To the design office,

Our isolation wards need a radio-controlled delivery cart, so that staff need not enter for every meal, drink or dose of medicine. We picture a bedside cabinet riding on a small roadster, because the patients are alone for weeks and should be glad to see it. We need three a year. Money is short, so this must be a cheap product.

It carries 60 kg in all, with at most 40 kg on the cabinet's floor, 10 kg at half height, 4 kg of medicines under lock, 2 kg of small items at hand height and 5 kg on top. Meals come in crates of 350 x 250 x 150 mm. A phone of 156 x 76 x 8 mm lies on top, for talking. Towels and a bag should hang outside.

While driving, the cart may be 1.2 m long, 720 mm wide, also with the steering turned, and 1.25 m high with the phone. It must turn round in a 4 m wide lobby without reversing. Two people lift it empty, so keep it under 35 kg.

The floors are level. We want 3 to 5 km/h, control from 30 m away, and one hour at 100 W of drive power per charge. Our workshop works with 12 V. The cart must not drive off while it is charging.

Anyone standing on either side must be able to stop it by hand, between 0.8 and 1.2 m above the floor. Undoing that stop must not set it moving.

It will be driven against walls and beds, and will go on pushing until someone notices. That must not damage it. People also lean on open furniture: whatever closes the main compartment must take 80 N at its free edge when fully open. Everything is wiped with disinfectant several times a day.

Regards,
Ward equipment, isolation block

## Design

**A tall load on a narrow car**

The cart should weigh about 25 kg empty. My sum over the pieces runs nearer 26.2 kg. I allow 2.3 kg for brakes and buffers, so I size for 88.5 kg laden. With the cabinet filled as the brief says, I estimate the centre of mass at 0.56 m above the floor. The wheels stand 492 mm apart, so the cart tips sideways at 246 / 560 = 0.44 g.

That settles the speed. On a turn of 1.15 m radius, 5 km/h gives 1.39² / 1.15 = 1.7 m/s², or 0.17 g. At 8 km/h the same turn would reach the tipping limit. It also rules out springs, which would let the cabinet sway. The battery and controller hang in a tub under the cabinet, with the battery's underside 78 mm above the floor.

**Steering like a car**

Two driven wheels with castors would turn on the spot, but straight running would then depend on matching two motors. A linked front axle holds its heading without sensors, and a roadster needs front wheels that steer anyway.

The wheelbase is 590 mm, and the front wheels turn about 25° outside and 29.5° inside. The radius at the rear axle is 590 / tan 27.2° = 1.15 m, and the front corner sweeps a circle of about 3.2 m.

A bought gearmotor gives 3.5 N m on a column whose crank has a 42 mm throw. That is 83 N on the tie bar and, at the arms' 68 mm lever, 5.6 N m for both kingpins. Turning both wheels at a standstill takes about 3 N m, at 172 N a wheel and friction of 0.5. Two pins stop the crank, a clutch slips at 5 N m, and the controller ends each stroke after 2 s.

**Two small motors at the rear**

In the tightest turn the outer rear wheel runs half as fast again as the inner one. A solid driven axle would scrub, so each wheel gets its own motor on a fixed through axle. A worm drive would hold the cart still, but nobody could push it away with a flat battery. I use three spur stages of 12 to 60 teeth, 125:1.

The motor turns at 10,500 rpm with 0.03 N m, so the wheel turns at 84 rpm. With 0.8 for the gears, each wheel gets 0.03 x 125 x 0.8 = 3 N m. Both give 50 N at the floor, where level rolling takes about 17 N at a coefficient of 0.02. Stalled, they give 11 N m each and push with 183 N.

The last pair has module 1.5 and 14 mm faces. At stall its teeth carry 11 / 0.045 = 244 N, about 29 MPa in the acetal wheel with a form factor of 0.4. The pinions are brass, hobbed on their bores.

**Steel carries, plastic covers**

A formed shell 2.8 mm thick cannot carry 60 kg between the axles, so a welded frame of steel tube, mostly 20 x 20 x 1 mm, does. The loaded cabinet, about 72 kg, stands on four posts. Each rail then sees 23 N m at its front post, about 55 MPa at the screw hole there, against 235 MPa.

The rear axle is 12 mm thick. A laden wheel puts 262 N on it, 106 mm outside its collar: 28 N m, or 164 MPa. A jolt that doubled this would bend mild steel, so the axle is quenched and tempered 42CrMo4, which yields at about 900 MPa. The front stubs have a 58 mm lever and a lighter load, about 60 MPa, and stay mild steel.

Behind the nose a 450 mm cross bar stands on two arms from the front beam. Closed-cell foam fills the room between bar and shell, and a second pad backs the tail.

**Shapes for three carts a year**

Injection tools cannot be paid back by three carts. The car body, floor tub, drawer bin and cabinet top are vacuum formed from ABS over male tools, which asks for draft and round corners. The cabinet's walls are ABS sheet, laser cut or routed, bent hot where they bow, and joined with solvent cement. Steel sheet of 0.8 mm would weigh twice as much as 3 mm ABS. Wheels, gear cases, trim and latches are printed in nylon powder, then painted or vapour smoothed. Where a fit matters, as at bushes, gear pins and motor, the seat is reamed afterwards.

**What the cabinet holds**

The cabinet is 480 mm wide and 750 mm high. Behind the door, between the sill and the shelf's bearers, 168 mm of height is free for a crate. Above come a locked drawer and an open tray, each on ball-bearing slides rated 10 kg a pair. Nylon leaf latches keep both shut while driving, and the fingers that pull also lift them. A partition roofs the drawer, so that taking out the tray does not open the medicines.

The door is a closed box of skin, ribs and liner. At 110° a tooth 58 mm from the hinge meets a stop. With 80 N at the door's edge, the tooth carries 80 x 414 / 58 = 570 N.

Towel rails fold into the sides, and lowered they reach no further out than the wheels.

**Power, stopping and wires**

At 100 W the 12 V battery gives 8.3 A, and I allow 0.7 A more on average for lamps, relays and steering, whose motor may take 2 A during a stroke. A 14 Ah lead-acid block gives 9 A for an hour when new, but only 7.2 A once it has aged to 80%. One that gives 9 / 0.8 = 11.3 A is heavier and some 167 mm high, where the clamp lies 96 mm above the tub's floor. So I chose a 12 Ah lithium iron phosphate block of the small one's size. It gives 12 A for an hour and weighs 1.5 kg instead of 3.9, but it costs more and needs its own 14.6 V charger, which comes with the cart.

Its protection must allow 35 A for 5 s, as two stalled motors and the steering take 2 x 14 + 2 = 30 A for 2 s. Fully charged it stands above 13 V, so the controller keeps the motors at 12 V or less. The main lead has a 20 A fuse and a 30 A switch.

The stop button sits in the middle of the cabinet's back, which faces forward. It drops a relay that holds itself. The drive motors are then cut off and shorted, and the steering loses its supply. The relay pulls in again only when the main switch is turned on. A plug in the charging socket drops the same relay.

The wires run in clips along the rails, and none crosses a moving joint. The button's lead ends in an M8 plug on the cowl.

**Building and servicing**

The frame is welded and coated first. Then come the axle and gearboxes, the steering with the front wheels, the tub with the controller, the rear wheels, and the battery. The dressed body drops over them and is screwed down. The cabinet is built aside and held by four M6 bolts on a 380 mm square. Its back goes on last, with eight screws. Hatches in the cabinet floor open over the battery and the controller.

**Check against the brief**

- Payload of 60 kg: frame and axles met by calculation; drawer and tray met, with 4 and 2 kg on slides for 10 kg a pair; sag of shelf, floor and top to be tested.
- Crate: met, with some 390 mm of width beside the open door for 350, 360 mm of depth for 250 and 168 mm of height for 150. Towels and bag: met, two folding rails and two hooks.
- Length: met, 1,085 mm, and at most 1,200 mm with the buffers. Height: met, 1,098 mm with the phone.
- Width: met, about 645 mm at full lock, where the front wheels stand out of the body.
- Turning: met, 3.2 m, and under 3.4 m with the buffers.
- Mass: 25 to 26.2 kg on estimate, which leaves 8.8 kg for the brakes and the buffers; to be weighed with them.
- Speed: met at rated load, 3.8 km/h; running empty it may pass 5 km/h, as the unloaded motors near 10,500 / (1 - 0.03 / 0.11) = 14,400 rpm, or 5.2 km/h. The controller must then hold them to a lower voltage, still to be set by test.
- 12 V: met. One hour at 100 W: met by calculation with a new battery, 12 A for 9 A needed, and to be tested. Aged to 80% the battery gives 12 x 0.8 = 9.6 A for an hour, against 8.3 + 0.7 = 9 A needed. That leaves 0.6 A for the brakes and nothing to spare, so with an aged battery the hour isn't shown. The current must be measured with the brakes, and if it exceeds 9.6 A, the battery must be replaced sooner.
- Range of 30 m: to be tested.
- Hand stop: met, 1,012 mm high and 240 mm in from either side of the cabinet. No restart, and no driving on charge: met by the relay circuit.
- Pushing on a wall: the controller stops a stalled motor after 2 s, and the pads are sized for 183 N; to be tested. Driving against one: missed. A laden crash at 3.8 km/h carries about 49 J and may buckle the shell. On the level it may near 5 km/h even laden, which is 85 J, so soft buffers must stand on the frame, outside the shell at both ends, and take that within the 115 mm of length left. Each then has some 57 mm, of which perhaps 35 mm squeeze: about 2.4 kN, for which the frame must be checked and, if need be, stiffened. Their foam and their way through the shell have to be worked out too. A bed frame more than 340 mm above the floor would pass over the bonnet and strike the stop button's plug or the cabinet's 2.5 mm back. In reverse, one more than 380 mm up would pass over the tail and strike the cabinet's front. So the plug and both faces of the cabinet need buffers of their own, at heights to be asked of the ward.
- 80 N on the door: I estimate 25 MPa in rib and stop; to be tested.
- Disinfectant: to be tested. Printed nylon is porous, so the pieces that stay unpainted are vapour smoothed, which melts their surface shut. On the treads its wear and grip must be tested as well.
- Cost: not costed; pieces and labour must be priced before release. Three a year keeps tooling down to simple forms.

Some weak spots remain, and two must go. Standing fast is missed: there is no holding brake, so the cart can roll away under someone who leans on it. Both rear wheels need a spring-closed brake, with a hand release in reach from both ends for pushing it away. It may close only once the shorted motors have slowed the cart: the centre of mass is 590 x 172 / 434 = 234 mm ahead of the rear axle, so wheels locked in reverse could tip it at 234 / 560 = 0.42 g. The brakes' torque, their seats and the release's cables have to be worked out, and the pair may take 0.6 A. A laden 1:12 ramp needs about 7 A per motor, and the controller stops the cart after 20 s above 4 A, so it belongs on level floors. It has no obstacle sensor, so the operator must see it. Sparing a trapped patient is missed too: he would feel up to 183 N for 2 s, so all buffers need contact strips, to be worked out with them, that stop the drive toward whatever they touch, but let the cart back away. They end the push, not the blow: the cart needs longer to stop than a buffer is deep, so near people it must creep. For that a switch on the handset holds the motors to 30% of 12 V. The laden cart then does about 1.1 km/h and carries 4 J instead of 85. Held fast, it pushes with 0.3 x 183 = 55 N, and the controller stops a motor that takes over 3 A for 2 s. The brakes, the buffers and their strips are not in the model yet, and all of them hold up its release. Without springs, a wheel may lift on an uneven floor.

design.py (build123d, millimetres) builds the pieces and their assembly, and ends with product, the parts list, where each made piece names the folder of its shop programs. Its other words: bodies: what moves as one, the first standing still; joins: how the copies of a body hold; joints: a tree, each at 0 in the pose drawn; stops: copies that meet at the end of a range; loops: pins that close a linkage; couples: gears, screws, belts and cables; rolls: how it runs on the floor; cables: drawn only; order: each copy with the way it comes from, and how far; show: about six seconds of the product at work; along: threaded on before the wire is fixed; prop: only held or worked on; limbs: a latch, tab or flap that bends as part of its piece; carries: the load of its use; yearly: how many are made in a year; spec: the ratings, loads, sizes and flows of such a product; drives: what moves each axis; tools: tool points with their payload; tolerances: datums, sizes and fits that matter, by piece. Part 1 of 4:

FILE: design.py
"""Hospital delivery cart robot: a bedside cabinet on a radio-controlled roadster. x to the car's right, y forward, z up."""

import functools
import math

from build123d import *


# ---------------------------------------------------------------- running gear
WHEEL_R, WHEEL_W, WHEEL_X = 120, 70, 246
REAR_Y, FRONT_Y, AXLE_Z = -20, 570, WHEEL_R
AXLE_D, AXLE_THREAD, AXLE_FIT, LEAD_IN = 12, 18, 0.1, 1
HUB_OUT, AXLE_OUT = 13, 33.5  # hub's outer face and axle's end, from the wheel's middle
RIM_R, TRIM_SEAT, SPOKES, TRIM_SCREW_R = 100, 29, 6, 42
TREAD_BLOCKS, WHEEL_RIB, CAP_HOLE = 48, 3, 34
TRIM_COLLAR, CAP_PLAY = 5, 0.4  # the collar that the hub cap snaps behind, and the room past its barbs
BUSH_OD, BUSH_L, BUSH_FLANGE = 14, 15, 1  # flanged plain bush 12 x 14 x 15
END_PLAY, RUN_PLAY, BOND = 0.3, 0.2, 0.15  # along a shaft, round it, and a glue line

# ---------------------------------------------------------------- steering
KINGPIN_X, STUB_BEND, KINGPIN_TOP = 188, 18, 85
ARM_L, ARM_ANGLE, ARM_Z, LINK_T, TIE_W, TIE_EYE = 70, 15, 139, 4, 16, 22
SLEEVE_D, SLEEVE_L, COLLAR_T = 20, 40, 3
PIVOT_D, PIVOT_BORE, PIVOT_L, TIE_SLOT = 10, 6.2, 5, 26
COLUMN_D, COLUMN_BEND, COLUMN_TOP, COLUMN_LOCK = 10, 15, 80, 47.5
CRANK_R, CRANK_PIN = 42, 30  # throw and pin length
BRACKET_T, BRACKET_W, BRACKET_S, BRACKET_BACK, BRACKET_SCREW_X = 3, 86, 21, 30, 35
STOP_D, STOP_R, STOP_L = 8, 28, 30
SERVO_H, SERVO_REACH, SERVO_SCREW_X, CROSS_SCREW_S, CROSS_HOLE = 30, 62, 22, 68, 4.1
STEER_POSE = 20

# ---------------------------------------------------------------- steel frame
TUBE, TUBE_WALL, TUBE_R, BEAM_W, BEAM_L = 20, 1, 2, 30, 404
RAIL_X, RAIL_Z, RAIL_START = 130, 164, -170
BUMPER_L, BUMPER_Y, BUMPER_SLOPE = 450, 740, 14  # the bar lies behind the nose's lip, on two arms that slope down from the beam
NOSE_PAD, NOSE_PAD_T, NOSE_PAD_LAP = [(0, 808), (150, 793.5), (195, 780.5), (BUMPER_L / 2, 765.5)], 40, 18  # its front edge presses into the shell
TAIL_PAD_Z, TAIL_PAD_T = 160, 20
MOUNT_X, MOUNT_YS, MOUNT_MID, MOUNT_END, BOSS_D = 190, (25, 405), 235, 21, 12  # four bolts on a square of 380
LEDGE_SCREW_YS, TUB_SCREW_YS, VENT_D = (120, 320), (55, 150, 410), 4
AXLE_COLLAR_D, AXLE_COLLAR_L, HANGER_T, HANGER_W = 22, 24, 4, 54
CLIP_D, CLIP_T, CLIP_W, CLIP_REACH, CLIP_YS = 8, 1.2, 10, 12, (-55, 185, 355, 450)  # P-clips on the rails
PILOT = {2.9: 2.3, 3: 2.3, 3.5: 2.8, 4.2: 3.3}  # holes for screws that cut their own thread
CLEAR = {2.5: 2.9, 2.9: 3.2, 3.5: 3.9, 4: 4.5, 4.2: 4.5, 6: 6.6}

# ---------------------------------------------------------------- drive gearbox
PINION_TEETH, GEAR_TEETH, SHIFT, BACKLASH, TOPPING = 12, 60, 0.3, 0.18, 0.1  # in modules: shift, backlash, and what comes off the pinions' tips
MODULES = (0.6, 1, 1.5)  # from the motor down: 125 to 1
GEAR_LEVELS = ((6.5, 11.5), (12.5, 20.5), (21.5, 35.5))  # each wheel's faces above the hanger
MOTOR_PINION_Z, SPIGOTS, GEAR_PIN_D, GEAR_PIN_L, GEAR_PIN_BORE = (5, 12), (8, 12), 4, 40, 4.05
CASE_FLOOR, CASE_WALL, CASE_H, COVER_T = 3.5, 2.5, 38, 4
CASE_SCREWS = [(s * x, y) for s in (-1, 1) for x, y in ((37, -37), (27, 92))]
CASE_MOUNTS = [(-18, 22), (18, 22)]
MOTOR_D, MOTOR_L, MOTOR_SHAFT, MOTOR_SCREW_X, MOTOR_TAB_X = 28, 47, 2.3, 8, 9  # 390-size motor
MOTOR_SEAT, MOTOR_FIT = 10, 0.03  # the reamed seat of its boss sets the first mesh
OUTPUT_HUB, PEG_D, PEG_R, COUPLING_D, COUPLING_LUG = 24, 8, 22, 58, 14

# ---------------------------------------------------------------- floor tub and electrics
TUB_WALL, TUB_DEPTH, TUB_DRAFT = 2.1, 76, 4
WELL_X, WELL_Y, FOOTWELL_X, FOOTWELL_YS = 113, 35, 232, (190, 396)
TUB_FLANGE_X, TUB_FLANGE_YS, TUB_WAIST = 256, (13, 418), 168
DRAIN_D, DRAINS = 8, [(s * x, y) for s in (-1, 1) for x, y in ((60, 215), (150, 290), (60, 365))]
BEAD_R, BEAD_H, STAY_X, STAY_Y = 16, 3.5, 248, 250
BATTERY, BATTERY_Y, BATTERY_TAB = (151, 98, 94), 125, (62, 30)  # 12 V 12 Ah block, LiFePO4
CLAMP_W, CLAMP_T, PAD_T, FUSE_XS = 24, 5, 3, (20, -30)  # the pad is squeezed to 2
CONTROL_Y, BOARD, BOARD_T, BOARD_Z = 290, (140, 96), 1.6, 9
BOARD_HOLES = [(sx * 65, sy * 43) for sx in (-1, 1) for sy in (-1, 1)]
BOX_WALL, BOX_H, LID_SKIRT, BOX_BOSSES = 2, 32, 9, [(s * 78, -10) for s in (-1, 1)]
# Each socket lies at an edge of the board: the middle of its two pins, their pitch, and the way that its mouth faces.
SOCKETS = {"power": (0, -35, 7.2, -90), "right motor": (39, -40, 5, -90), "left motor": (-39, -40, 5, -90),  # XT60 and XT30
           "charger": (-17, 42, 2.5, 90),
           **{name: (s * 64, 9 + 11 * k, 2.5, 90 - 90 * s) for s, names in ((1, ("right tail", "steering", "right head")), (-1, ("left tail", "left head", "stop"))) for k, name in enumerate(names)}}  # JST XH
DASH_Y, SWITCH_X, JACK_X, STOP_SOCKET_X = 495, -55, -15, -100
DASH_HOLES = {SWITCH_X: 23, JACK_X: 12.2, STOP_SOCKET_X: 10.2}
JACK_L, JACK_TAG_YS, JACK_TAG_L, CAP_RING = 14, (0, -4, 4), 4.5, 1  # DC socket 5.5 x 2.5; its tags: centre pin, sleeve, switch
BUTTON_H, BUTTON_HOLE = 672, 22.3  # the stop button, in the middle of the cabinet's back, which faces the way that the cart drives
STOP_LEAD, DUCT, DUCT_HS, LEAD_X, LEAD_H, GLAND_HOLE = 4, 10, (160, 640), -40, 100, 12.2  # its lead runs down the back, and out to a plug on the cowl
LAMP_BOARD, LAMP_POST_X, LAMP_POST_L, LAMP_SOCKET_Y = (64, 22), 26, 15, -6

# ---------------------------------------------------------------- bought: M8 A-coded panel socket, IEC 61076-2-104
M8_SOCKET_SPOTS = [(1.472, 0.85), (-1.472, 0.85), (-0.0, -1.7)]  # contacts' places, x and y
M8_SOCKET_PIND = 1  # pin diameter of the plug
M8_SOCKET_KEYS = [90]  # keyways round the insert, only indicated
M8_SOCKET_RIBS = []  # ribs round the insert in place of keyways (B), only indicated
M8_SOCKET_KEYW = 0.9  # width of keyway or rib, only indicated
M8_SOCKET_MATE = 8  # inner thread, which takes the screw of a cable plug with pins, pitch 1 mm
M8_SOCKET_CORE = 5.4  # insert diameter
M8_SOCKET_DEEP = 7  # depth of the room for the plug
M8_SOCKET_THREAD = 10  # thread in the panel
M8_SOCKET_FACE = 3  # front end above the seat
M8_SOCKET_TAIL = 12  # housing behind the seat
M8_SOCKET_CUP = 3  # length of the solder ends
M8_SOCKET_L = 18  # length overall
M8_SOCKET_FLANGE = 13  # flange diameter
M8_SOCKET_FZ = 0  # where the flange begins
M8_SOCKET_FT = 3  # flange thickness
M8_SOCKET_NUT = 12  # nut across flats
M8_SOCKET_NZ = -4.5  # where the nut begins
M8_SOCKET_NUTT = 2.5  # nut thickness

# ---------------------------------------------------------------- bought: its cable plug
M8_PLUG_SPOTS = [(1.472, 0.85), (-1.472, 0.85), (-0.0, -1.7)]  # pins' places, x and y
M8_PLUG_PIND = 1  # pin diameter
M8_PLUG_THREAD = 8  # ring's outside thread, pitch 1 mm; a plug with pins screws into its socket
M8_PLUG_REACH = 6.5  # thread length
M8_PLUG_RINGD = 10  # grip diameter of the ring
M8_PLUG_RINGL = 11  # ring length
M8_PLUG_CUPD = 6.5  # diameter of the cup round the pins
M8_PLUG_CORE = 5.6  # bore of the cup
M8_PLUG_BODY = 12.5  # body diameter
M8_PLUG_TURN = 19  # from the front end to the bend
M8_PLUG_ANGLE = 0  # bend
M8_PLUG_ARM = 24  # from the bend to the cable's end
M8_PLUG_CABLE = 5  # thickest cable

# ---------------------------------------------------------------- bought: cable gland M12
GLAND_D = 12  # entry thread, major diameter
GLAND_TL = 8  # length of the entry thread, from the hexagon
GLAND_RING = 1  # sealing ring under the hexagon, squeezed
GLAND_S = 15  # spanner size of body and dome nut
GLAND_H = 21  # height above the panel, tightened
GLAND_HEX = 5.0  # top of the body's hexagon above the panel
GLAND_NECK = 12.4  # neck inside the dome nut
GLAND_SEAL = 9.8  # outside of the seal
GLAND_CMAX = 7  # thickest cable
GLAND_NS = 18  # spanner size of the locknut
GLAND_NT = 5  # thickness of the locknut
GLAND_PANEL = 2  # panel between sealing ring and locknut, as drawn

# ---------------------------------------------------------------- car body
BODY_WALL, SKIRT_Z, HEM_Z, SEAT_Z, ARCH_R = 2.8, 70, 98, 340, 136
# Ribs from the tail round to the nose: foot, end at the cockpit, (inset, height) up the wall, heights across the deck.
BODY_ROWS = [
    ((0, -262), (0, -58), [(4, 156), (5, 176), (17, 185), (20, 244), (22, 266), (36, 276), (38, 314), (39, 328)], (328, 349, 367)),
    ((75, -259), (60, -57), [(4, 156), (5, 176), (17, 185), (20, 244), (22, 266), (36, 275), (38, 313), (39, 327)], (327, 347, 365)),
    ((150, -246), (118, -50), [(4, 154), (5, 174), (17, 183), (20, 240), (22, 260), (33, 270), (40, 305), (42, 319)], (323, 340, 354)),
    ((206, -228), (165, -40), [(4, 146), (5, 167), (16, 177), (20, 232), (22, 253), (30, 266), (41, 294), (48, 309)], (320, 334, 343)),
    ((252, -198), (200, -26), [(4, 136), (6, 160), (12, 174), (17, 228), (20, 252), (26, 268), (36, 294), (47, 311)], (321, 332, 337)),
    ((270, -140), (216, -8), [(3, 128), (4, 155), (6, 180), (10, 230), (13, 256), (18, 278), (29, 302), (40, 318)], (326, 334, 338)),
    ((277, -50), (221, 25), [(3, 118), (4, 142), (5, 175), (8, 230), (10, 260), (14, 284), (24, 308), (34, 325)], (331, 336, 339)),
    ((279, 50), (222, 78), [(2, 108), (3, 126), (5, 152), (9, 226), (11, 262), (14, 284), (22, 310), (31, 329)], (334, 338, 339)),
    ((280, 140), (222, 145), [(2, 102), (3, 114), (11, 126), (16, 220), (17, 266), (18, 286), (26, 308), (32, 331)], (335, 338, 339)),
    ((280, 260), (222, 250), [(2, 102), (3, 114), (13, 126), (18, 220), (19, 266), (20, 286), (27, 308), (32, 331)], (335, 338, 339)),
    ((280, 390), (222, 360), [(2, 102), (3, 114), (12, 126), (16, 220), (17, 262), (18, 282), (25, 308), (32, 331)], (335, 338, 339)),
    ((280, 480), (220, 435), [(2, 106), (3, 122), (5, 148), (8, 218), (10, 260), (13, 286), (21, 312), (32, 330)], (335, 338, 339)),
    # Bonnet and nose
    ((280, 590), (205, 490), [(2, 106), (3, 122), (5, 148), (7, 214), (9, 254), (13, 282), (23, 308), (38, 327)], (334, 337, 339)),
    ((276, 700), (172, 508), [(2, 106), (3, 122), (5, 146), (7, 204), (9, 240), (14, 266), (25, 291), (41, 311)], (325, 332, 337)),
    ((256, 770), (134, 514), [(2, 100), (3, 112), (11, 123), (14, 186), (17, 218), (23, 240), (35, 264), (52, 282)], (306, 325, 335)),
    ((184, 804), (92, 516), [(2, 98), (3, 110), (13, 120), (16, 180), (18, 210), (23, 230), (34, 250), (50, 265)], (295, 322, 335)),
    ((92, 822), (46, 516), [(2, 98), (3, 110), (13, 120), (16, 180), (18, 212), (21, 232), (31, 251), (48, 265)], (299, 327, 337)),
    ((0, 825), (0, 516), [(2, 98), (3, 110), (13, 120), (16, 180), (18, 212), (21, 232), (31, 251), (48, 265)], (299, 327, 337)),
]
DECK_STEPS, SKIN_PATCH = (0.17, 0.5, 0.74), 17  # across the deck; points along one patch of the skin
ARCH_LIP, SIDE_SCOOP, BUMPER_PAD = 4, 7, 10  # how far these swell from the wall
COCKPIT = [(184, -104, 0), (344, 43, 217), (344, 253, 387)]  # openings: width, from y, to y
BUMPER_CUT = [(155, 172), (195, 136), (228, 114), (262, HEM_Z)]  # (x, z), round the diffuser
PLATE_W, PLATE_ZS, PLATE_FLOOR_Y = 160, (204, 250), -231
DOOR_LINES = [[(78, 316), (100, 282), (136, 220), (152, 156)], [(166, 136), (316, 136)], [(334, 150), (366, 200), (386, 256), (398, 316)]]  # (y, z)
DOOR_LINE_W, LAMP_SLOT, LENS_PROUD, GRILLE_FLOOR, GRILLE_PROUD = 2, 13, 3, 3, 6
TAIL_LAMP = (180, -198, 292)
TAIL_OUTLINE = [(98, -218, 290), (165, -204, 281), (211, -187, 278), (233, -165, 281), (242, -142, 290), (236, -130, 313), (222, -159, 307), (191, -185, 304), (140, -208, 299)]
HEAD_LAMP = (190, 760, 268)
HEAD_OUTLINE = [(128, 793, 240), (190, 778, 238), (236, 748, 246), (256, 690, 278), (250, 640, 308), (226, 712, 300), (186, 748, 279), (146, 774, 262)]
HOOP_FOOT = [(112, -155), (165, -146), (181, -47), (96, -61)]
HOOP_TOP = [(110, -92), (152, -84), (160, -50), (108, -58)]
HOOP_ZS, HOOP_WALL, HOOP_SOCKET = (320, 337, 378), 3, (133, -112, 24, 40, 352)  # socket: x, y, width, length, floor
BADGE_AT, BADGE_D, HANDLE_AT, MIRROR_AT = (0, -141, 348), 38, (261, 144, 288), (249, 458)
TAIL_R, TAIL_CENTRE_Y, DIFFUSER_X, DIFFUSER_BACK = 610, 353, 188, 14
EXHAUST_X, EXHAUST_Z, EXHAUST_W, EXHAUST_H, EXHAUST_L, EXHAUST_SCREW_X = 135, 143, 84, 30, 12, 18

# ---------------------------------------------------------------- cabinet; heights count from its underside
CAB_W, CAB_DEPTH, CAB_H, TOP_H = 480, 430, 750, 38
PANEL, PLATE, SHEET, SLAB, BACK_T = 3, 6, 5, 10, 2.5  # sheets
HOUSING, HOUSING_R, LAP_Y = 1, 4, 38  # ribs and runners lie in housings in the sides, and the front's ribs lap onto them
BOW_R, BOW_OUT, CORNER_R, CORNER_FLAT, FRAME_RETURN = 660, 45, 9, 5, 28
OPEN_X, GAP = 216, 2.5
DOOR_OPENING, DRAWER_OPENING = (54, 522), (544, 690)
FOOT_X, FOOT_PITCH, FOOT_SIZE = 194, 28, (44, 14, 15)  # two screws at each lower corner
DOOR_HS, DOOR_SWING = (55, 520.5), 110
DOOR_SKIN, DOOR_CORE, DOOR_LINER = 2, 20, 1.5  # a closed box
HORN_ANGLE, HORN_RS, HORN_PLAY, DOOR_STOP_SCREWS = 62, (54, 62), 1.5, [(75, 2), (89, -13)]  # about the hinge
QUADRANT_R, HORN_FILLETS = 40, (12, 22)  # at the tooth's root and at the rib
FRAME_RIB_X, FRAME_RIB_DEPTH = 105, 42  # its narrow middle
HINGE_X, HINGE_DEPTH, HINGE_PIN = 203, 9, 5
PULL_X, PULL_H, PULL_SIZE, PULL_DEPTH = -186, 287, (34, 90), 20
PULL_HOOK = 10  # the finger room reaches so far behind the door's skin
CATCH_X, CATCH_Y, CATCH_SCREWS, STRIKE_SCREWS = -140, 5, 17.5, 15.5  # magnetic catch 46 x 14
DRAWER_HS, DRAWER_RIM_H, DRAWER_TRAVEL, FINGER_SIZE = (546.5, 641), 636, 300, (134, 24)
CUP_WALL, CUP_DEPTH, CUP_ROOM = 2, 28, (148, 39)
GUSSET_X, GUSSET_T, GUSSET_FLANGE, GUSSET_TAB, GUSSET_TAB_Y, GUSSET_SCREW_H = 88, 2.5, 20, (5, 20), -15, 570
LATCH_W, LATCH_BITE, LATCH_PLAY, LATCH_RAMP, LATCH_FILLET = 26, 3.5, 0.8, 25, 1.5  # leaf latches of drawer and tray
DRAWER_LEAF_T, DRAWER_LEAF_H, DRAWER_ROOT_YS, LATCH_SEAT_H, LATCH_SCREW_X, PADDLE_H, DRAWER_LIFT = 2.2, 546, (12, 24), 556, 7, 574, 6
TRAY_LEAF_T, TRAY_LEAF_HS, TRAY_ROOT_YS, TRAY_TAB, TRAY_LIFT = 3, (667.5, 674), (40, 70), (60, 12), 5
STRIKER_X, STRIKER_YS, STRIKER_LEG = 36, (-18.5, -12), 8
BIN_W, BIN_YS, BIN_DEPTH, BIN_WALL, BIN_FLANGE, BIN_DRAFT = 356, (22, 384), 83, 1.8, 16, 4
LOCK_H, LOCK_D, LOCK_FLAT, LOCK_L, LOCK_RAIL_H, LOCK_RAIL_Y = 623, 16, 13.5, 35, 645, 42
STIFFENER, STIFFENER_WALL, STIFFENER_L, STIFFENER_SCREW_XS = 15, 1.5, 404, (-190, -65, 65, 190)  # square aluminium tube
STIFFENER_Y, STIFFENER_H = 22, 699  # one on the lock rail, and one on the back above the stop button
PARTITION_T, PARTITION_YS, PARTITION_FLANGE_YS = 1.5, (30, 410), (50, 400)
TRAY_H, TRAY_END, TRAY_TRAVEL, TRAY_STRIP_HS, TRAY_LIP_H = 681, 350, 250, (666, 688), 643
TRAY_GRIP = 18  # the finger groove behind the strip
CUP_AT, CUP_D, TRAY_WELL, TRAY_SINK = (140, 70), 76, (-55, 130, 250, 210), 2
RUNNER_X, RUNNER_H, RUNNER_END = 215, 10, 400
SLIDE_W, SLIDE_H, SLIDE_T, SLIDE_Y, SLIDE_HOLES, SLIDE_LS = 10, 17, 1, 18, (37, 165, 293), (400, 350)  # ball-bearing slides 17 x 10
CHEEK_L, CHEEK_H, CHEEK_TAB, CHEEK_TAB_PITCH = 300, 12, 30, 190
RIB_W, RIB_H, RIB_HS, BASE_SCREW_YS, BASE_SINK = 14, 10, (11, 239, 379, 707), (60, 220, 380), 7.2
STRIP, STRIP_T, STRIP_SCREW_Y, STRIP_RISE = 20, 1.5, 412, 5
FLUTES, FLUTE_PITCH, FLUTE_SIZE, FLUTE_DEPTH = 5, 60, (16, 360), 1
HATCH, HATCH_YS, HATCH_R, HATCH_LAP, HATCH_SCREW_XS = (290, 128), (130, 320), 12, 21, (-150, 0, 150)  # over the battery and over the controller
COVER_RELIEF, COVER_RIM, TIP_HOLE = 1.5, 6, 6
GASKET_BAND, GASKET_T, GASKET_GROOVE = (3, 11), 3, 2  # from the hatch's edge; the foam is squeezed by a third
SHELF_T, SHELF_YS, SHELF_NOTCH, SHELF_BEARER_YS, KEEPER_L = 4, (34, 402), 120, (170, 330), 50
TOP_WALL, TOP_CROWN, TOP_DRAFT, TOP_EDGE, BEARER_YS = 2.5, 2.2, 3, 6, (70, 190, 310)
BEARER_HOLES, BEARER_HOLE, BEARER_PITCH = 13, 18, 32
TOWEL_YS, TOWEL_H, TOWEL_LEG, TOWEL_BAR, TOWEL_GAP, TOWEL_NOTCH, TOWEL_SLOT_H = (62, 342), 609, 50, 12, 0.7, (30, 16), 645
TOWEL_SINK, TOWEL_KNUCKLE, TOWEL_BORE, TOWEL_CHEEK = 9, 4.5, 4.3, 5  # the pivots behind the side panel
FRICTION_T, FRICTION_GAP = 2, 1.6  # a rubber washer, free and squeezed
HOOK_AT, HOOK_SIZE = (36, 672), (14, 28)
HOOK_TENON, HOOK_TENON_H = (6, 4), 20
PHONE, PHONE_AT = (76, 156, 8), (-53, 52, CAB_H + 0.1)  # the formed top comes out a tenth high

# ---------------------------------------------------------------- sizes that follow
UP, DOWN, RIGHT, AHEAD = Vector(0, 0, 1), Vector(0, 0, -1), Vector(1, 0, 0), Vector(0, 1, 0)
ON, UNDER = (Align.CENTER, Align.CENTER, Align.MIN), (Align.CENTER, Align.CENTER, Align.MAX)
SIDES = (1, -1)  # right, left
RAIL_TOP, RAIL_BOTTOM, MOUNT_Z = RAIL_Z + TUBE / 2, RAIL_Z - TUBE / 2, SEAT_Z - BODY_WALL - TUBE / 2
HANGER_X, FLOOR_Z = RAIL_X + TUBE / 2 + HANGER_T, RAIL_BOTTOM - TUB_DEPTH
RAIL_L, POST_L = FRONT_Y - BEAM_W / 2 - RAIL_START, MOUNT_Z - TUBE / 2 - RAIL_TOP
BUMPER_RUN = BUMPER_Y - TUBE / 2 - FRONT_Y - BEAM_W / 2
BUMPER_Z, REAR_TUBE_L = RAIL_Z - BUMPER_RUN * math.tan(math.radians(BUMPER_SLOPE)), 2 * RAIL_X + TUBE
CENTRES = [m * (PINION_TEETH + GEAR_TEETH) / 2 for m in MODULES]
SHAFTS = [sum(CENTRES[k:]) for k in range(4)]  # motor, first pin, second pin and axle, above the axle
STUB_L, SLEEVE_Z, TIE_Z = WHEEL_X - KINGPIN_X, ARM_Z + LINK_T + BUSH_FLANGE, ARM_Z - (PIVOT_L + LINK_T) / 2
TIE_L = 2 * (KINGPIN_X - ARM_L * math.sin(math.radians(ARM_ANGLE)))
COLUMN_AT = Vector(0, FRONT_Y - ARM_L * math.cos(math.radians(ARM_ANGLE)) + CRANK_R, RAIL_TOP - BRACKET_S)
STOP_ANGLE = COLUMN_LOCK + math.degrees(math.asin((STOP_D + COLUMN_D) / 2 / STOP_R))
STOP_PINS = [(s * STOP_R * math.sin(math.radians(STOP_ANGLE)), -STOP_R * math.cos(math.radians(STOP_ANGLE))) for s in SIDES]
INNER_X, BACK_Y, WALL_H, BOW_Y = CAB_W / 2 - PANEL, CAB_DEPTH - PANEL, CAB_H - TOP_H, BOW_R - BOW_OUT
BOW_ANGLE = math.degrees(math.asin((CAB_W / 2 - CORNER_R) / math.hypot(BOW_R - CORNER_R, CORNER_FLAT)) - math.atan(CORNER_FLAT / (BOW_R - CORNER_R)))
FRONT_X, TOWEL_MID, TOWEL_HALF = OPEN_X - GAP, sum(TOWEL_YS) / 2, (TOWEL_YS[1] - TOWEL_YS[0]) / 2
RUNNER_HS, SLIDE_X = (DRAWER_RIM_H - CHEEK_H / 2, TRAY_H - CHEEK_H / 2), RUNNER_X - SLIDE_W
RUNNER_W, CHEEK_Y, RIB_X = INNER_X + HOUSING - RUNNER_X, SLIDE_Y + SLIDE_HOLES[1], INNER_X + HOUSING - RIB_W / 2
KEEPER_HS, STRIP_SCREW_HS = [h + RIB_H + SHELF_T + 0.5 for h in RIB_HS[1:3]], (RIB_HS[0], *RIB_HS[2:])
TRAY_LIP_HS, TRAY_LIP_DEPTH, LINER_HS = (TRAY_LIP_H, TRAY_H), PANEL + TRAY_GRIP, (DOOR_HS[0] + SLAB, DOOR_HS[1] - SLAB)
CAM_Y, PARTITION_H, BACKING_X = LOCK_L + 1.2 - BOW_OUT, LOCK_RAIL_H + PLATE, CAB_W / 2 - TOWEL_SINK - 1
PARTITION_X, PARTITION_DROP, STRIKER_TOP = BACKING_X - PANEL - BOND, PARTITION_H - RUNNER_HS[0] - RUNNER_H / 2, PARTITION_H + STIFFENER
LATCH_SCREWS = [(s * LATCH_SCREW_X, sum(DRAWER_ROOT_YS) / 2, LATCH_SEAT_H) for s in SIDES]
GUSSET_TABS = [(s * GUSSET_X, GUSSET_TAB_Y) for s in SIDES]
BRACKET_SCREWS = [(s * BRACKET_SCREW_X, FRONT_Y - COLUMN_AT.Y) for s in SIDES]
MOUNT_BOLTS = [(s * MOUNT_X, y) for s in SIDES for y in MOUNT_YS]
LEDGE_SCREWS = [(s * MOUNT_X, y) for s in SIDES for y in LEDGE_SCREW_YS]
TUB_SCREWS = [(s * x, y) for s in SIDES for x, y in [*((RAIL_X, y) for y in TUB_SCREW_YS), (STAY_X, STAY_Y)]]
BASE_SCREWS = [(s * RIB_X, y) for s in SIDES for y in BASE_SCREW_YS]
COVER_SCREWS = [(x, s * (HATCH[1] / 2 + HATCH_LAP - 6)) for s in SIDES for x in HATCH_SCREW_XS]
HATCH_SCREWS = [(x, middle + y) for middle in HATCH_YS for x, y in COVER_SCREWS]
DECK_HOLES = [(MOUNT_BOLTS, CLEAR[6]), (LEDGE_SCREWS, CLEAR[4.2]), (HATCH_SCREWS[len(COVER_SCREWS):], TIP_HOLE), *(([(x, DASH_Y)], d) for x, d in DASH_HOLES.items())]
BACK_SCREWS = [(s * RIB_X, h) for s in SIDES for h in RIB_HS]


def place(origin, z=UP, x=None):
    """A place with its z axis, and its x axis if that matters."""
    return Location(Plane(origin, x_dir=x, z_dir=z))


def polar(r, degrees):
    return r * math.cos(math.radians(degrees)), r * math.sin(math.radians(degrees))


def holes(points, d, depth, way=DOWN):
    """Holes in the piece that is being built, from these points along this way."""
    with Locations(*[place(p, way) for p in points]):
        Cylinder(d / 2, depth, align=ON, mode=Mode.SUBTRACT)


def turned(*points):
    """A solid of revolution about z from its (radius, height) corners."""
    with BuildPart() as part:
        with BuildSketch(Plane.XZ):
            Polygon(*points, align=None)
        revolve(axis=Axis.Z)
    return part.part


def round_ends(circles):
    """The outline that a belt takes round a row of circles (y, radius) on the y axis."""
    with BuildSketch() as outline:
        for y, r in circles:
            with Locations((0, y)):
                Circle(r)
        for (y0, r0), (y1, r1) in zip(circles, circles[1:]):
            s = (r0 - r1) / (y1 - y0)
            c = math.sqrt(1 - s * s)
            Polygon((r0 * c, y0 + r0 * s), (r1 * c, y1 + r1 * s), (-r1 * c, y1 + r1 * s), (-r0 * c, y0 + r0 * s), align=None)
    return outline.sketch


def outline_of(points, radius=0):
    """A face through these corners, rounded if a radius is given."""
    face = Face(Wire.make_polygon(points))
    face = face if face.normal_at().Z > 0 else -face
    return face.fillet_2d(radius, face.vertices()) if radius else face


def left_hand(part):
    return part.mirror(Plane.YZ)


# ================================================================ car body
def mix(a, b, f):
    return tuple(p + (q - p) * f for p, q in zip(a, b))


def ease(f):
    f = min(max(f, 0), 1)
    return f * f * (3 - 2 * f)


def fair(line, steps):
    """Points on the cubic spline that has this line as its control polygon."""
    line, points = [mix(line[1], line[0], 2), *line, mix(line[-2], line[-1], 2)], []
    for i in range((len(line) - 3) * steps + 1):
        k = min(i // steps, len(line) - 4)
        t = i / steps - k
        weights = ((1 - t) ** 3, 3 * t**3 - 6 * t * t + 4, -3 * t**3 + 3 * t * t + 3 * t + 1, t**3)
        points.append(tuple(sum(w * p[a] for w, p in zip(weights, line[k:k + 4])) / 6 for a in range(3)))
    return points


def swell(x, y, z):
    """How far the wall stands out at the wheel arches, under the side scoop and at the bumper's corners."""
    flank = ease((x - 225) / 30)
    arches = max(ease((ARCH_R + 38 - math.hypot(y - axle, max(z - AXLE_Z, 0))) / 30) for axle in (REAR_Y, FRONT_Y))
    sweep = 155 + 0.12 * (y - 150) + 0.002 * max(y - 200, 0) ** 2
    scoop = ease((sweep - z) / 30 + 0.5) * ease((y - 120) / 140) * ease((440 - y) / 60)
    pad = ease((230 - z) / 20 + 0.5) * ease((x - 170) / 36) * ease((250 - x) / 20 + 0.5) * (y < REAR_Y)
    return flank * (ARCH_LIP * arches + SIDE_SCOOP * scoop) + BUMPER_PAD * pad


@functools.cache
def waterlines():
    """The right half of the body's outside: lines from tail to nose, from the skirt up, as (point, normal)."""
    feet = [row[0] for row in BODY_ROWS]
    feet, ribs = [(-feet[1][0], feet[1][1]), *feet, (-feet[-2][0], feet[-2][1])], []
    for (foot, end, wall, deck), before, after in zip(BODY_ROWS, feet, feet[2:]):
        inward = Vector(before[1] - after[1], after[0] - before[0]).normalized()
        wall = [(0, SKIRT_Z), *wall[:3], mix(wall[2], wall[3], 0.25), mix(wall[2], wall[3], 0.62), *wall[3:6], mix(wall[5], wall[6], 0.45), *wall[6:]]
        rib = [(foot[0] + inward.X * inset, foot[1] + inward.Y * inset, z) for inset, z in wall]
        ribs.append(fair(rib + [(*mix(rib[-1][:2], end, f), z) for f, z in zip((*DECK_STEPS, 0.88, 1), (*deck, SEAT_Z, SEAT_Z))], 3))
    across = [[(-x, y, z) for x, y, z in rib] for rib in (ribs[1], ribs[-2])]
    lines = [fair(list(points), 6)[6:-6] for points in zip(across[0], *ribs, across[1])]
    along = lambda line, i: Vector(line[i + 1]) - Vector(line[i - 1]) if 0 < i < len(line) - 1 else RIGHT * (-1 if i else 1)
    lines = [[Vector(p) + along(lines[0], i).cross(UP).normalized() * swell(*p) for i, p in enumerate(line)] for line in lines]
    rise = lambda j, i: lines[j + 1][i] - lines[j - 1][i] if j else UP
    return [[(p, along(line, i).cross(rise(j, i)).normalized() if line is not lines[-1] else UP) for i, p in enumerate(line)] for j, line in enumerate(lines)]


@functools.cache
def skin(depth):
    """The body as one solid, this far under its outside."""
    sections = []
    for line in waterlines():
        half = [p - n * depth for p, n in line]
        ring = half + [Vector(-p.X, p.Y, p.Z) for p in half[-2:0:-1]]
        at = lambda i: ring[i % len(ring)]
        patch = lambda a, b: Edge.make_spline([at(i) for i in range(a, b + 1)], [(at(i + 1) - at(i - 1)) / 2 for i in (a, b)], parameters=list(range(b - a + 1)), scale=False)
        sections.append(Wire([patch(i, i + SKIN_PATCH) for i in range(0, len(ring), SKIN_PATCH)]))
    return Solid.make_loft(sections)


@functools.cache
def on_skin(near):
    """The plane that touches the body nearest to this point, its x axis level."""
    point, normal = min((spot for line in waterlines() for spot in line), key=lambda spot: (spot[0] - Vector(near)).length)
    return Plane(point, x_dir=UP.cross(normal), z_dir=normal)


def lamp_window(near, seen_on):
    """The slot behind a lens, as the plane seen_on shows it."""
    a, b = (seen_on.to_local_coords(on_skin(near).from_local_coords((s * LAMP_POST_X, 0, -4))) for s in SIDES)
    with BuildSketch() as window:
        SlotCenterPoint(((a.X + b.X) / 2, (a.Y + b.Y) / 2), (a.X, a.Y), LAMP_SLOT)
        mirror(about=Plane.YZ)
    return window.sketch


def top_openings():
    with BuildSketch() as openings:
        for width, y0, y1 in COCKPIT:
            with Locations((0, (y0 + y1) / 2)):
                RectangleRounded(width, y1 - y0, 12)
        add(lamp_window(HEAD_LAMP, Plane.XY))
        for points, d in DECK_HOLES:
            with Locations(*points):
                Circle(d / 2)
    return openings.sketch


def side_openings():
    with BuildSketch() as openings:
        for y in (REAR_Y, FRONT_Y):
            with Locations((y, AXLE_Z)):
                Circle(ARCH_R)
        for line in DOOR_LINES:  # the doors are fixed, and their shut lines are slots
            for a, b in zip(line, line[1:]):
                SlotCenterPoint(mix(a, b, 0.5), a, DOOR_LINE_W)
    return openings.sketch


def plate_opening():
    with BuildSketch() as opening:
        with Locations((0, sum(PLATE_ZS) / 2)):
            RectangleRounded(PLATE_W, PLATE_ZS[1] - PLATE_ZS[0], 6)
    return opening.sketch


def tail_openings():
    half = [*BUMPER_CUT, (BUMPER_CUT[-1][0] + 20, HEM_Z - 10), (BUMPER_CUT[-1][0] - 20, HEM_Z - 30)]
    with BuildSketch() as openings:
        add(outline_of(half + [(-x, z) for x, z in half[::-1]], 6))
        add(plate_opening())
        add(lamp_window(TAIL_LAMP, Plane.XZ))
    return openings.sketch


def make_body():
    with BuildPart() as trim:
        with Locations((0, FRONT_Y / 2, HEM_Z)):
            Box(800, 1400, HEM_Z, align=UNDER)
        with BuildSketch(Plane.XY.offset(ARCH_R + AXLE_Z - 20)):
            add(top_openings())
        extrude(amount=150)
        with BuildSketch(Plane.YZ.offset(CAB_W / 2 - 10), Plane.YZ.offset(-CAB_W / 2 - 60)):
            add(side_openings())
        extrude(amount=70)
        with BuildSketch(Plane.XZ.offset(ARCH_R)):
            add(tail_openings())
        extrude(amount=150)
    with BuildPart() as body:
        add(skin(0))
        add(trim.part, mode=Mode.SUBTRACT)
        add(skin(BODY_WALL), mode=Mode.SUBTRACT)
    return body.part


def lens(near, corners):
    """A lens that lies on the body, with two posts that carry its lamp board."""
    plane = on_skin(near)
    with BuildPart() as part:
        with BuildSketch(plane.offset(-60)):
            add(outline_of([tuple(plane.to_local_coords(Vector(p)))[:2] for p in corners], 1))
        extrude(amount=80)
        add(skin(-BOND), mode=Mode.SUBTRACT)
        with BuildSketch(plane.offset(-LAMP_POST_L)):
            with GridLocations(2 * LAMP_POST_X, 0, 2, 1):
                Circle(3.25)
        extrude(amount=LAMP_POST_L + 10)
        add(skin(-LENS_PROUD), mode=Mode.INTERSECT)
        holes([plane.from_local_coords((s * LAMP_POST_X, 0, -LAMP_POST_L)) for s in SIDES], PILOT[2.9], 9, plane.z_dir)
    return part.part


@functools.cache
def make_tail_lens():
    return lens(TAIL_LAMP, TAIL_OUTLINE)


@functools.cache
def make_head_lens():
    return lens(HEAD_LAMP, HEAD_OUTLINE)


def make_left_tail_lens():
    return left_hand(make_tail_lens())


def make_left_head_lens():
    return left_hand(make_head_lens())


def make_lamp_board():
    with BuildPart() as board:
        with BuildSketch():
            RectangleRounded(*LAMP_BOARD, 2)
            with GridLocations(2 * LAMP_POST_X, 0, 2, 1):
                Circle(CLEAR[2.9] / 2, mode=Mode.SUBTRACT)
        extrude(amount=BOARD_T)
    return board.part


def hoop_form(depth):
    """The stump as a solid, this far under its outside."""
    x, y, width, length, floor = HOOP_SOCKET
    with BuildPart() as form:
        for corners, z in zip((HOOP_FOOT, HOOP_FOOT, HOOP_TOP), (*HOOP_ZS[:2], HOOP_ZS[2] - depth)):
            with BuildSketch(Plane.XY.offset(z)):
                add(outline_of(corners, 9))
                if depth:
                    offset(amount=-depth)
        loft(ruled=True)
        with BuildSketch(Plane.XY.offset(floor - depth)):
            with Locations((x, y)):
                RectangleRounded(width + 2 * depth, length + 2 * depth, 4 + depth, rotation=4)
        extrude(amount=50, mode=Mode.SUBTRACT)
    return form.part


@functools.cache
def make_hoop_socket():
    """The stump of a roll hoop on the rear deck, hollow from below."""
    with BuildPart() as socket:
        add(hoop_form(0))
        add(hoop_form(HOOP_WALL), mode=Mode.SUBTRACT)
        add(skin(-BOND), mode=Mode.SUBTRACT)
    return socket.part


def make_left_hoop_socket():
    return left_hand(make_hoop_socket())


def make_badge():
    r = BADGE_D / 2
    with BuildPart() as badge:
        with Locations(on_skin(BADGE_AT)):
            add(turned((0, -5), (r, -5), (r, 2), (r - 1, 3), (r - 4, 3), (r - 5, 2.2), (0, 3.2)))
        add(skin(-BOND), mode=Mode.SUBTRACT)
    return badge.part


@functools.cache
def make_handle():
    plane = on_skin(HANDLE_AT)
    with BuildPart() as handle:
        with BuildSketch(plane.offset(-6)):
            SlotOverall(54, 14)
        extrude(amount=15)
        fillet(handle.faces().sort_by(Axis(plane.origin, plane.z_dir))[-1].edges(), 3)
        with Locations(plane):
            with Locations((0, -5, 2)):
                Box(30, 10, 4, align=ON, mode=Mode.SUBTRACT)  # finger room
        add(skin(-BOND), mode=Mode.SUBTRACT)
    return handle.part


def make_left_handle():
    return left_hand(make_handle())


@functools.cache
def make_mirror_foot():
    with BuildPart() as foot:
        for z, width, length in ((305, 28, 60), (SEAT_Z, 25, 48), (SEAT_Z + 8, 15, 30)):
            with BuildSketch(Plane.XY.offset(z)):
                with Locations(MIRROR_AT):
                    SlotOverall(length, width, rotation=90)
        loft(ruled=True)
        add(skin(-BOND), mode=Mode.SUBTRACT)
    return foot.part


def make_left_mirror_foot():
    return left_hand(make_mirror_foot())


def nose_trim(outline, pockets):
    """A panel that lies on the nose, with pockets between its bars."""
    front = Plane.XZ.offset(-BODY_ROWS[-1][0][1] - 20)
    with BuildPart() as room:
        with BuildSketch(front):
            add(pockets)
        extrude(amount=90)
        add(skin(-GRILLE_FLOOR), mode=Mode.SUBTRACT)
    with BuildPart() as trim:
        with BuildSketch(front.offset(1)):
            add(outline)
        extrude(amount=88)
        add(skin(-GRILLE_PROUD), mode=Mode.INTERSECT)
        add(skin(-BOND), mode=Mode.SUBTRACT)
        add(room.part, mode=Mode.SUBTRACT)
    return trim.part


def make_grille():
    with BuildSketch() as outline:
        add(outline_of([(0, 184), (14, 174), (112, 174), (128, 226), (112, 236), (14, 236), (0, 226), (-14, 236), (-112, 236), (-128, 226), (-112, 174), (-14, 174)], 6))
    with BuildSketch() as pockets:
        with Locations((-60, 205), (60, 205)):
            with GridLocations(20, 0, 5, 1):
                Rectangle(14, 48)
    return nose_trim(outline.sketch, pockets.sketch)


def make_intake():
    with BuildSketch() as pockets:
        with Locations((0, 146)):
            with GridLocations(104, 0, 3, 1):
                Rectangle(96, 18)
    return nose_trim(outline_of([(-180, 131), (180, 131), (160, 161), (-160, 161)], 5), pockets.sketch)


def make_plate_recess():
    with BuildPart() as recess:
        with BuildSketch(Plane.XZ.offset(-PLATE_FLOOR_Y - 2.5)):
            with Locations((0, sum(PLATE_ZS) / 2)):
                RectangleRounded(PLATE_W + 12, PLATE_ZS[1] - PLATE_ZS[0] + 12, 12)
        extrude(amount=30)
        with BuildSketch(Plane.XZ.offset(-PLATE_FLOOR_Y)):
            add(plate_opening())
        extrude(amount=30, mode=Mode.SUBTRACT)
        add(skin(BODY_WALL + BOND), mode=Mode.INTERSECT)
    return recess.part


def exhaust_plane(side):
    out = Vector(side * EXHAUST_X, -math.sqrt(TAIL_R**2 - EXHAUST_X**2)).normalized()
    return Plane(Vector(0, TAIL_CENTRE_Y, EXHAUST_Z) + out * (TAIL_R - EXHAUST_L + 1), x_dir=UP.cross(out), z_dir=out)


def exhaust_outline(inset):
    w, h = EXHAUST_W / 2 - 1.4 * inset, EXHAUST_H / 2 - inset
    return outline_of([(w, 0), (w - h, h), (h - w, h), (-w, 0), (h - w, -h), (w - h, -h)], 3)


def make_diffuser():
    with BuildPart() as diffuser:
        with BuildSketch(Plane.YZ):
            Polygon(*[(TAIL_CENTRE_Y - TAIL_R + inset, z) for inset, z in ((-3, 168), (9, 166), (33, 112), (37, 112), (DIFFUSER_BACK, 166), (DIFFUSER_BACK, 179), (-3, 179))], align=None)
        half = revolve(axis=Axis((0, TAIL_CENTRE_Y, 0), UP), revolution_arc=20)
        mirror(half, about=Plane.YZ)
        Box(2 * DIFFUSER_X, 800, 800, mode=Mode.INTERSECT)
        with BuildSketch(*[Plane.YZ.offset(x - 2) for x in (-60, -20, 20, 60)]):  # fins
            Polygon(*[(TAIL_CENTRE_Y - TAIL_R + inset, z) for inset, z in ((13.5, 162), (16, 114), (35.5, 114))], align=None)
        extrude(amount=4)
        for plane in map(exhaust_plane, SIDES):
            with BuildSketch(plane):
                add(exhaust_outline(-1.5))
            extrude(amount=-17)
            for x in (-EXHAUST_SCREW_X, EXHAUST_SCREW_X):
                holes([plane.from_local_coords((x, 0, 0))], CLEAR[2.9], 20, -plane.z_dir)
                holes([plane.from_local_coords((x, 0, -3))], 8, 20, -plane.z_dir)
        add(skin(BODY_WALL + BOND), mode=Mode.INTERSECT)
    return diffuser.part


def make_exhaust():
    with BuildPart() as exhaust:
        with BuildSketch():
            add(exhaust_outline(0))
        extrude(amount=EXHAUST_L)
        chamfer(exhaust.faces().sort_by(Axis.Z)[-1].edges(), 1)
        with BuildSketch(Plane.XY.offset(EXHAUST_L)):
            add(exhaust_outline(5))
            Rectangle(5, EXHAUST_H, mode=Mode.SUBTRACT)
        extrude(amount=-4, mode=Mode.SUBTRACT)
        holes([(s * EXHAUST_SCREW_X, 0, 0) for s in SIDES], PILOT[2.9], 7, UP)
    return exhaust.part


@functools.cache
def make_sill_stay():
    with BuildPart() as stay:
        with BuildSketch(Plane.XZ.offset(-STAY_Y)):
            Polygon((STAY_X - 7, RAIL_BOTTOM), (STAY_X + 40, RAIL_BOTTOM), (STAY_X + 40, RAIL_BOTTOM + 34), (STAY_X + 8, RAIL_BOTTOM + 34), (STAY_X - 7, RAIL_BOTTOM + 14), align=None)
        extrude(amount=10, both=True)
        holes([(STAY_X, STAY_Y, RAIL_BOTTOM)], PILOT[4.2], 13, UP)
        add(skin(BODY_WALL + BOND), mode=Mode.INTERSECT)
    return stay.part


def make_left_sill_stay():
    return left_hand(make_sill_stay())


# The pads are closed-cell polyethylene foam of 100 kg/m3, which crushes at about 0.3 MPa and comes back.
def make_nose_pad():
    """Rebate up. It fills the nose ahead of the bumper bar, and its rebate carries the nose on the bar."""
    corners = [(x, BUMPER_Y + TUBE / 2 - NOSE_PAD_LAP) for x in (BUMPER_L / 2, -BUMPER_L / 2)]
    left = [(-x, y) for x, y in NOSE_PAD]
    with BuildPart() as pad:
        with BuildSketch():
            with BuildLine():
                for arc in (left[:0:-1], (left[1], *NOSE_PAD[:2]), NOSE_PAD[1:]):
                    ThreePointArc(*arc)
                Polyline(NOSE_PAD[-1], *corners, left[-1])
            make_face()
        extrude(amount=NOSE_PAD_T)
        with Locations((0, BUMPER_Y, NOSE_PAD_T)):
            Box(2 * BUMPER_L, TUBE, TUBE, align=UNDER, mode=Mode.SUBTRACT)
    return pad.part


def make_tail_pad():
    """Fills the tail between the diffuser and the rear tube."""
    with BuildPart() as pad:
        with BuildSketch():
            with Locations((0, TAIL_CENTRE_Y)):
                Circle(TAIL_R - DIFFUSER_BACK)
            with Locations((0, RAIL_START - TUBE)):
                Rectangle(REAR_TUBE_L, TAIL_R, align=(Align.CENTER, Align.MAX), mode=Mode.INTERSECT)
        extrude(amount=TAIL_PAD_T)
    return pad.part


# ================================================================ frame and floor
def tube(length, width=TUBE):
    """Rectangular tube along x, about its middle."""
    with BuildPart() as part:
        with BuildSketch(Plane.YZ):
            RectangleRounded(width, TUBE, TUBE_R)
            RectangleRounded(width - 2 * TUBE_WALL, TUBE - 2 * TUBE_WALL, TUBE_R - TUBE_WALL, mode=Mode.SUBTRACT)
        extrude(amount=length / 2, both=True)
    return part.part


def make_rail():
    middle = RAIL_START + RAIL_L / 2
    with BuildPart() as rail:
        add(tube(RAIL_L))
        holes([(y - middle, 0, -TUBE / 2) for y in TUB_SCREW_YS], PILOT[4.2], TUBE / 2, UP)
        holes([(y - middle, 0, TUBE / 2) for y in (BATTERY_Y, *CLIP_YS)], PILOT[4.2], TUBE / 2)
    return rail.part


def vented_tube(length):
    with BuildPart() as part:
        add(tube(length))
        holes([(0, 0, -TUBE / 2)], VENT_D, TUBE / 2, UP)
    return part.part

def make_rear_tube():
    return tube(REAR_TUBE_L)


def make_post():
    return vented_tube(POST_L)


def make_middle_tube():
    return vented_tube(2 * MOUNT_X - TUBE)


def make_mount_tube():
    with BuildPart() as part:
        add(tube(2 * (MOUNT_X + MOUNT_END)))
        holes([(s * MOUNT_X, 0, TUBE / 2) for s in SIDES], BOSS_D + RUN_PLAY, TUBE)
    return part.part


def make_mount_boss():
    with BuildPart() as boss:
        Cylinder(BOSS_D / 2, TUBE)
        Hole(3)  # M6
    return boss.part


def make_ledge_tube():
    with BuildPart() as part:
        add(tube(MOUNT_YS[1] - MOUNT_YS[0] - TUBE))
        holes([(y - sum(MOUNT_YS) / 2, 0, TUBE / 2) for y in LEDGE_SCREW_YS], PILOT[4.2], TUBE / 2)
    return part.part


def make_front_beam():
    with BuildPart() as beam:
        add(tube(BEAM_L, BEAM_W))
        holes([(s * KINGPIN_X, 0, TUBE / 2) for s in SIDES], SLEEVE_D + RUN_PLAY, TUBE)
        holes([(s * BRACKET_SCREW_X, 0, TUBE / 2) for s in SIDES], BOSS_D + RUN_PLAY, TUBE)
    return beam.part


def make_bumper_arm():
    """Mitred at both ends, between the beam and the bumper bar."""
    with BuildPart() as arm:
        add(vented_tube(BUMPER_RUN + 2 * TUBE))
        Box(BUMPER_RUN, BUMPER_RUN, 2 * TUBE, rotation=(0, 0, BUMPER_SLOPE), mode=Mode.INTERSECT)
    return arm.part


def make_bumper_bar():
    return tube(BUMPER_L)


def bored_round(outside, bore, length, edge=0.5):
    r, b = outside / 2, bore / 2
    return turned((b + edge, 0), (r - edge, 0), (r, edge), (r, length - edge), (r - edge, length), (b + edge, length), (b, length - edge), (b, edge))


def make_kingpin_sleeve():
    return bored_round(SLEEVE_D, BUSH_OD, SLEEVE_L)


def make_axle_collar():
    with BuildPart() as collar:
        add(bored_round(AXLE_COLLAR_D, AXLE_D + AXLE_FIT, AXLE_COLLAR_L))
        holes([(0, -AXLE_COLLAR_D / 2, AXLE_COLLAR_L - 6)], 5, AXLE_COLLAR_D / 2, AHEAD)  # M5
    return collar.part


def make_hanger():
    waist = CASE_MOUNTS[0][1]
    with BuildPart() as hanger:
        with BuildSketch() as outline:
            add(round_ends([(0, 20), (waist, HANGER_W / 2)]))
            with Locations((0, waist)):
                Rectangle(HANGER_W, RAIL_TOP - AXLE_Z - waist, align=(Align.CENTER, Align.MIN))
            fillet(outline.vertices().group_by(Axis.Y)[-1], 4)
        extrude(amount=HANGER_T)
        holes([(0, 0)], AXLE_D + END_PLAY, HANGER_T, UP)
        holes(CASE_MOUNTS, CLEAR[4.2], HANGER_T, UP)
    return hanger.part


def make_rear_axle():
    with BuildPart() as axle:
        Cylinder(AXLE_D / 2, 2 * (WHEEL_X + AXLE_OUT))  # M12 at both ends
        chamfer(axle.edges().filter_by(GeomType.CIRCLE), LEAD_IN)
    return axle.part


def pan_tool(plan, depth, draft, edge, lip, thick, margin):
    """A tray's forming tool, hanging under z = 0 from its plate and grown by thick."""
    with BuildPart() as tool:
        with BuildSketch():
            add(plan)
            if thick:
                offset(amount=thick / math.cos(math.radians(draft)))
        extrude(amount=-depth - thick, taper=draft)
        fillet(tool.faces().sort_by(Axis.Z)[0].edges(), edge + thick)
        size = plan.bounding_box()
        with Locations((*tuple(size.center())[:2], -thick)):
            Box(size.size.X + 2 * margin, size.size.Y + 2 * margin, 20, align=ON)
        fillet(tool.faces().filter_by(Plane.XY).sort_by(Axis.Z)[1].inner_wires()[0].edges(), lip - thick)
    return tool.part


def tub_tool(thick, margin=60):
    half = [(WELL_X, WELL_Y), (WELL_X, FOOTWELL_YS[0]), (FOOTWELL_X, FOOTWELL_YS[0]), (FOOTWELL_X, FOOTWELL_YS[1])]
    end, side = (size / 2 + 10.5 for size in BATTERY[:2])  # four beads locate the battery
    beads = [bead for s in SIDES for bead in (((-70, BATTERY_Y + s * side), (70, BATTERY_Y + s * side)), ((s * end, BATTERY_Y - 12), (s * end, BATTERY_Y + 12)))]
    beads += [((s * x, FOOTWELL_YS[0] + 40), (s * x, FOOTWELL_YS[1] - 40)) for s in SIDES for x in (120, 180)]
    with BuildPart() as tool:
        add(pan_tool(outline_of(half + [(-x, y) for x, y in half[::-1]], 26), TUB_DEPTH, TUB_DRAFT, 10, 6, thick, margin))
        for a, b in beads:
            a, b = (Vector(*p, -TUB_DEPTH - BEAD_R + BEAD_H) for p in (a, b))
            with BuildSketch(Plane((a + b) / 2, x_dir=b - a, z_dir=DOWN.cross(b - a))):
                SlotCenterToCenter((b - a).length, 2 * (BEAD_R - thick))
                split(bisect_by=Plane.XZ)
            revolve(axis=Axis(a, b - a), mode=Mode.SUBTRACT)
    return tool.part


def tub_cut_outs():
    edge, out, start = RAIL_X + TUBE / 2 - 1, TUB_FLANGE_X + 20, TUB_FLANGE_YS[0] - 20
    return [outline_of([(s * edge, start), (s * out, start), (s * out, TUB_WAIST), (s * edge, TUB_WAIST)], 8) for s in SIDES]


def make_tub():
    with BuildPart() as tub:
        add(tub_tool(TUB_WALL))
        add(tub_tool(0, 70), mode=Mode.SUBTRACT)
        with Locations((0, sum(TUB_FLANGE_YS) / 2)):
            Box(2 * TUB_FLANGE_X, TUB_FLANGE_YS[1] - TUB_FLANGE_YS[0], 200, mode=Mode.INTERSECT)
        with BuildSketch():
            add(tub_cut_outs())
        extrude(amount=-10, mode=Mode.SUBTRACT)
        holes(TUB_SCREWS, CLEAR[4.2], 5)
        holes([(x, CONTROL_Y + y, -TUB_DEPTH) for x, y in BOX_BOSSES], CLEAR[3.5], 5)
        holes([(*p, -TUB_DEPTH) for p in DRAINS], DRAIN_D, 5)
    return tub.part


# ================================================================ steering
def steering_pose():
    """The left knuckle's angle, the tie bar's middle and direction, and the column's angle, for STEER_POSE."""
    right = Vector(KINGPIN_X, FRONT_Y) + Vector(*polar(ARM_L, STEER_POSE - 90 - ARM_ANGLE))
    span = right - Vector(-KINGPIN_X, FRONT_Y)
    arm = math.degrees(math.atan2(span.Y, span.X) - math.acos((ARM_L**2 + span.length**2 - TIE_L**2) / (2 * ARM_L * span.length)))
    left = Vector(-KINGPIN_X, FRONT_Y) + Vector(*polar(ARM_L, arm))
    middle, along = (left + right) / 2, (right - left).normalized()
    turn = math.atan2(along.Y, along.X) + math.asin((middle - COLUMN_AT).dot(along) / CRANK_R)
    return arm + 90 - ARM_ANGLE, middle, along, math.degrees(turn)


def bent_rod(corners, d, radius):
    with BuildPart() as rod:
        with BuildLine() as path:
            FilletPolyline(*corners, radius=radius)
        with BuildSketch(Plane(corners[0], z_dir=Vector(corners[1]) - Vector(corners[0]))):
            Circle(d / 2)
        sweep(path=path.line)
        chamfer([edge for face in rod.faces().filter_by(GeomType.PLANE) for edge in face.edges()], 0.5)
    return rod.part


STUB_PATH = [(STUB_L + AXLE_OUT, 0, 0), (0, 0, 0), (0, 0, KINGPIN_TOP)]
COLUMN_PATH = [(0, 0, COLUMN_TOP), (0, 0, 0), (0, -CRANK_R, 0), (0, -CRANK_R, -CRANK_PIN)]


def make_stub_axle():
    return bent_rod(STUB_PATH, AXLE_D, STUB_BEND)  # M12 at both ends


def make_stub_collar():
    with BuildPart() as collar:
        Cylinder(12, COLLAR_T, align=ON)
        Hole((AXLE_D + RUN_PLAY) / 2)
    return collar.part


def make_steering_arm():
    with BuildPart() as arm:
        with BuildSketch():
            add(round_ends([(0, 14), (ARM_L, 10)]))
        extrude(amount=LINK_T)
        holes([(0, 0, LINK_T)], AXLE_D + RUN_PLAY, LINK_T)
        holes([(0, ARM_L, LINK_T)], PIVOT_BORE, LINK_T)
    return arm.part


def make_tie_bar():
    with BuildPart() as bar:
        with BuildSketch() as outline:
            Rectangle(TIE_L, TIE_W)
            SlotOverall(TIE_SLOT + 18, COLUMN_D + 18, rotation=90)
            with GridLocations(TIE_L, 0, 2, 1):
                Circle(TIE_EYE / 2)
            fillet(outline.vertices().filter_by(lambda v: abs(abs(v.Y) - TIE_W / 2) < 0.01), 8)
            SlotOverall(TIE_SLOT, COLUMN_D + 0.4, rotation=90, mode=Mode.SUBTRACT)
            with GridLocations(TIE_L, 0, 2, 1):
                Circle((PIVOT_D + 0.25) / 2, mode=Mode.SUBTRACT)
        extrude(amount=LINK_T)
    return bar.part


def make_pivot_bush():
    return bored_round(PIVOT_D, PIVOT_BORE, PIVOT_L, 0.3)


def make_column():
    with BuildPart() as column:
        add(bent_rod(COLUMN_PATH, COLUMN_D, COLUMN_BEND))
        holes([(-COLUMN_D, 0, CROSS_SCREW_S)], CROSS_HOLE, 2 * COLUMN_D, RIGHT)
    return column.part


def make_column_bracket():
    front = FRONT_Y + BEAM_W / 2 - COLUMN_AT.Y
    with BuildPart() as bracket:
        with BuildSketch():
            with Locations((0, (front - BRACKET_BACK) / 2)):
                RectangleRounded(BRACKET_W, front + BRACKET_BACK, 8)
        extrude(amount=BRACKET_T)
        for points, d in (([(0, 0)], COLUMN_D + 2), ([(s * SERVO_SCREW_X, 0) for s in SIDES], CLEAR[4]), (STOP_PINS, STOP_D + RUN_PLAY), (BRACKET_SCREWS, CLEAR[6])):
            holes(points, d, BRACKET_T, UP)
    return bracket.part


def make_stop_pin():
    with BuildPart() as pin:
        Cylinder(STOP_D / 2, STOP_L, align=UNDER)
    return pin.part
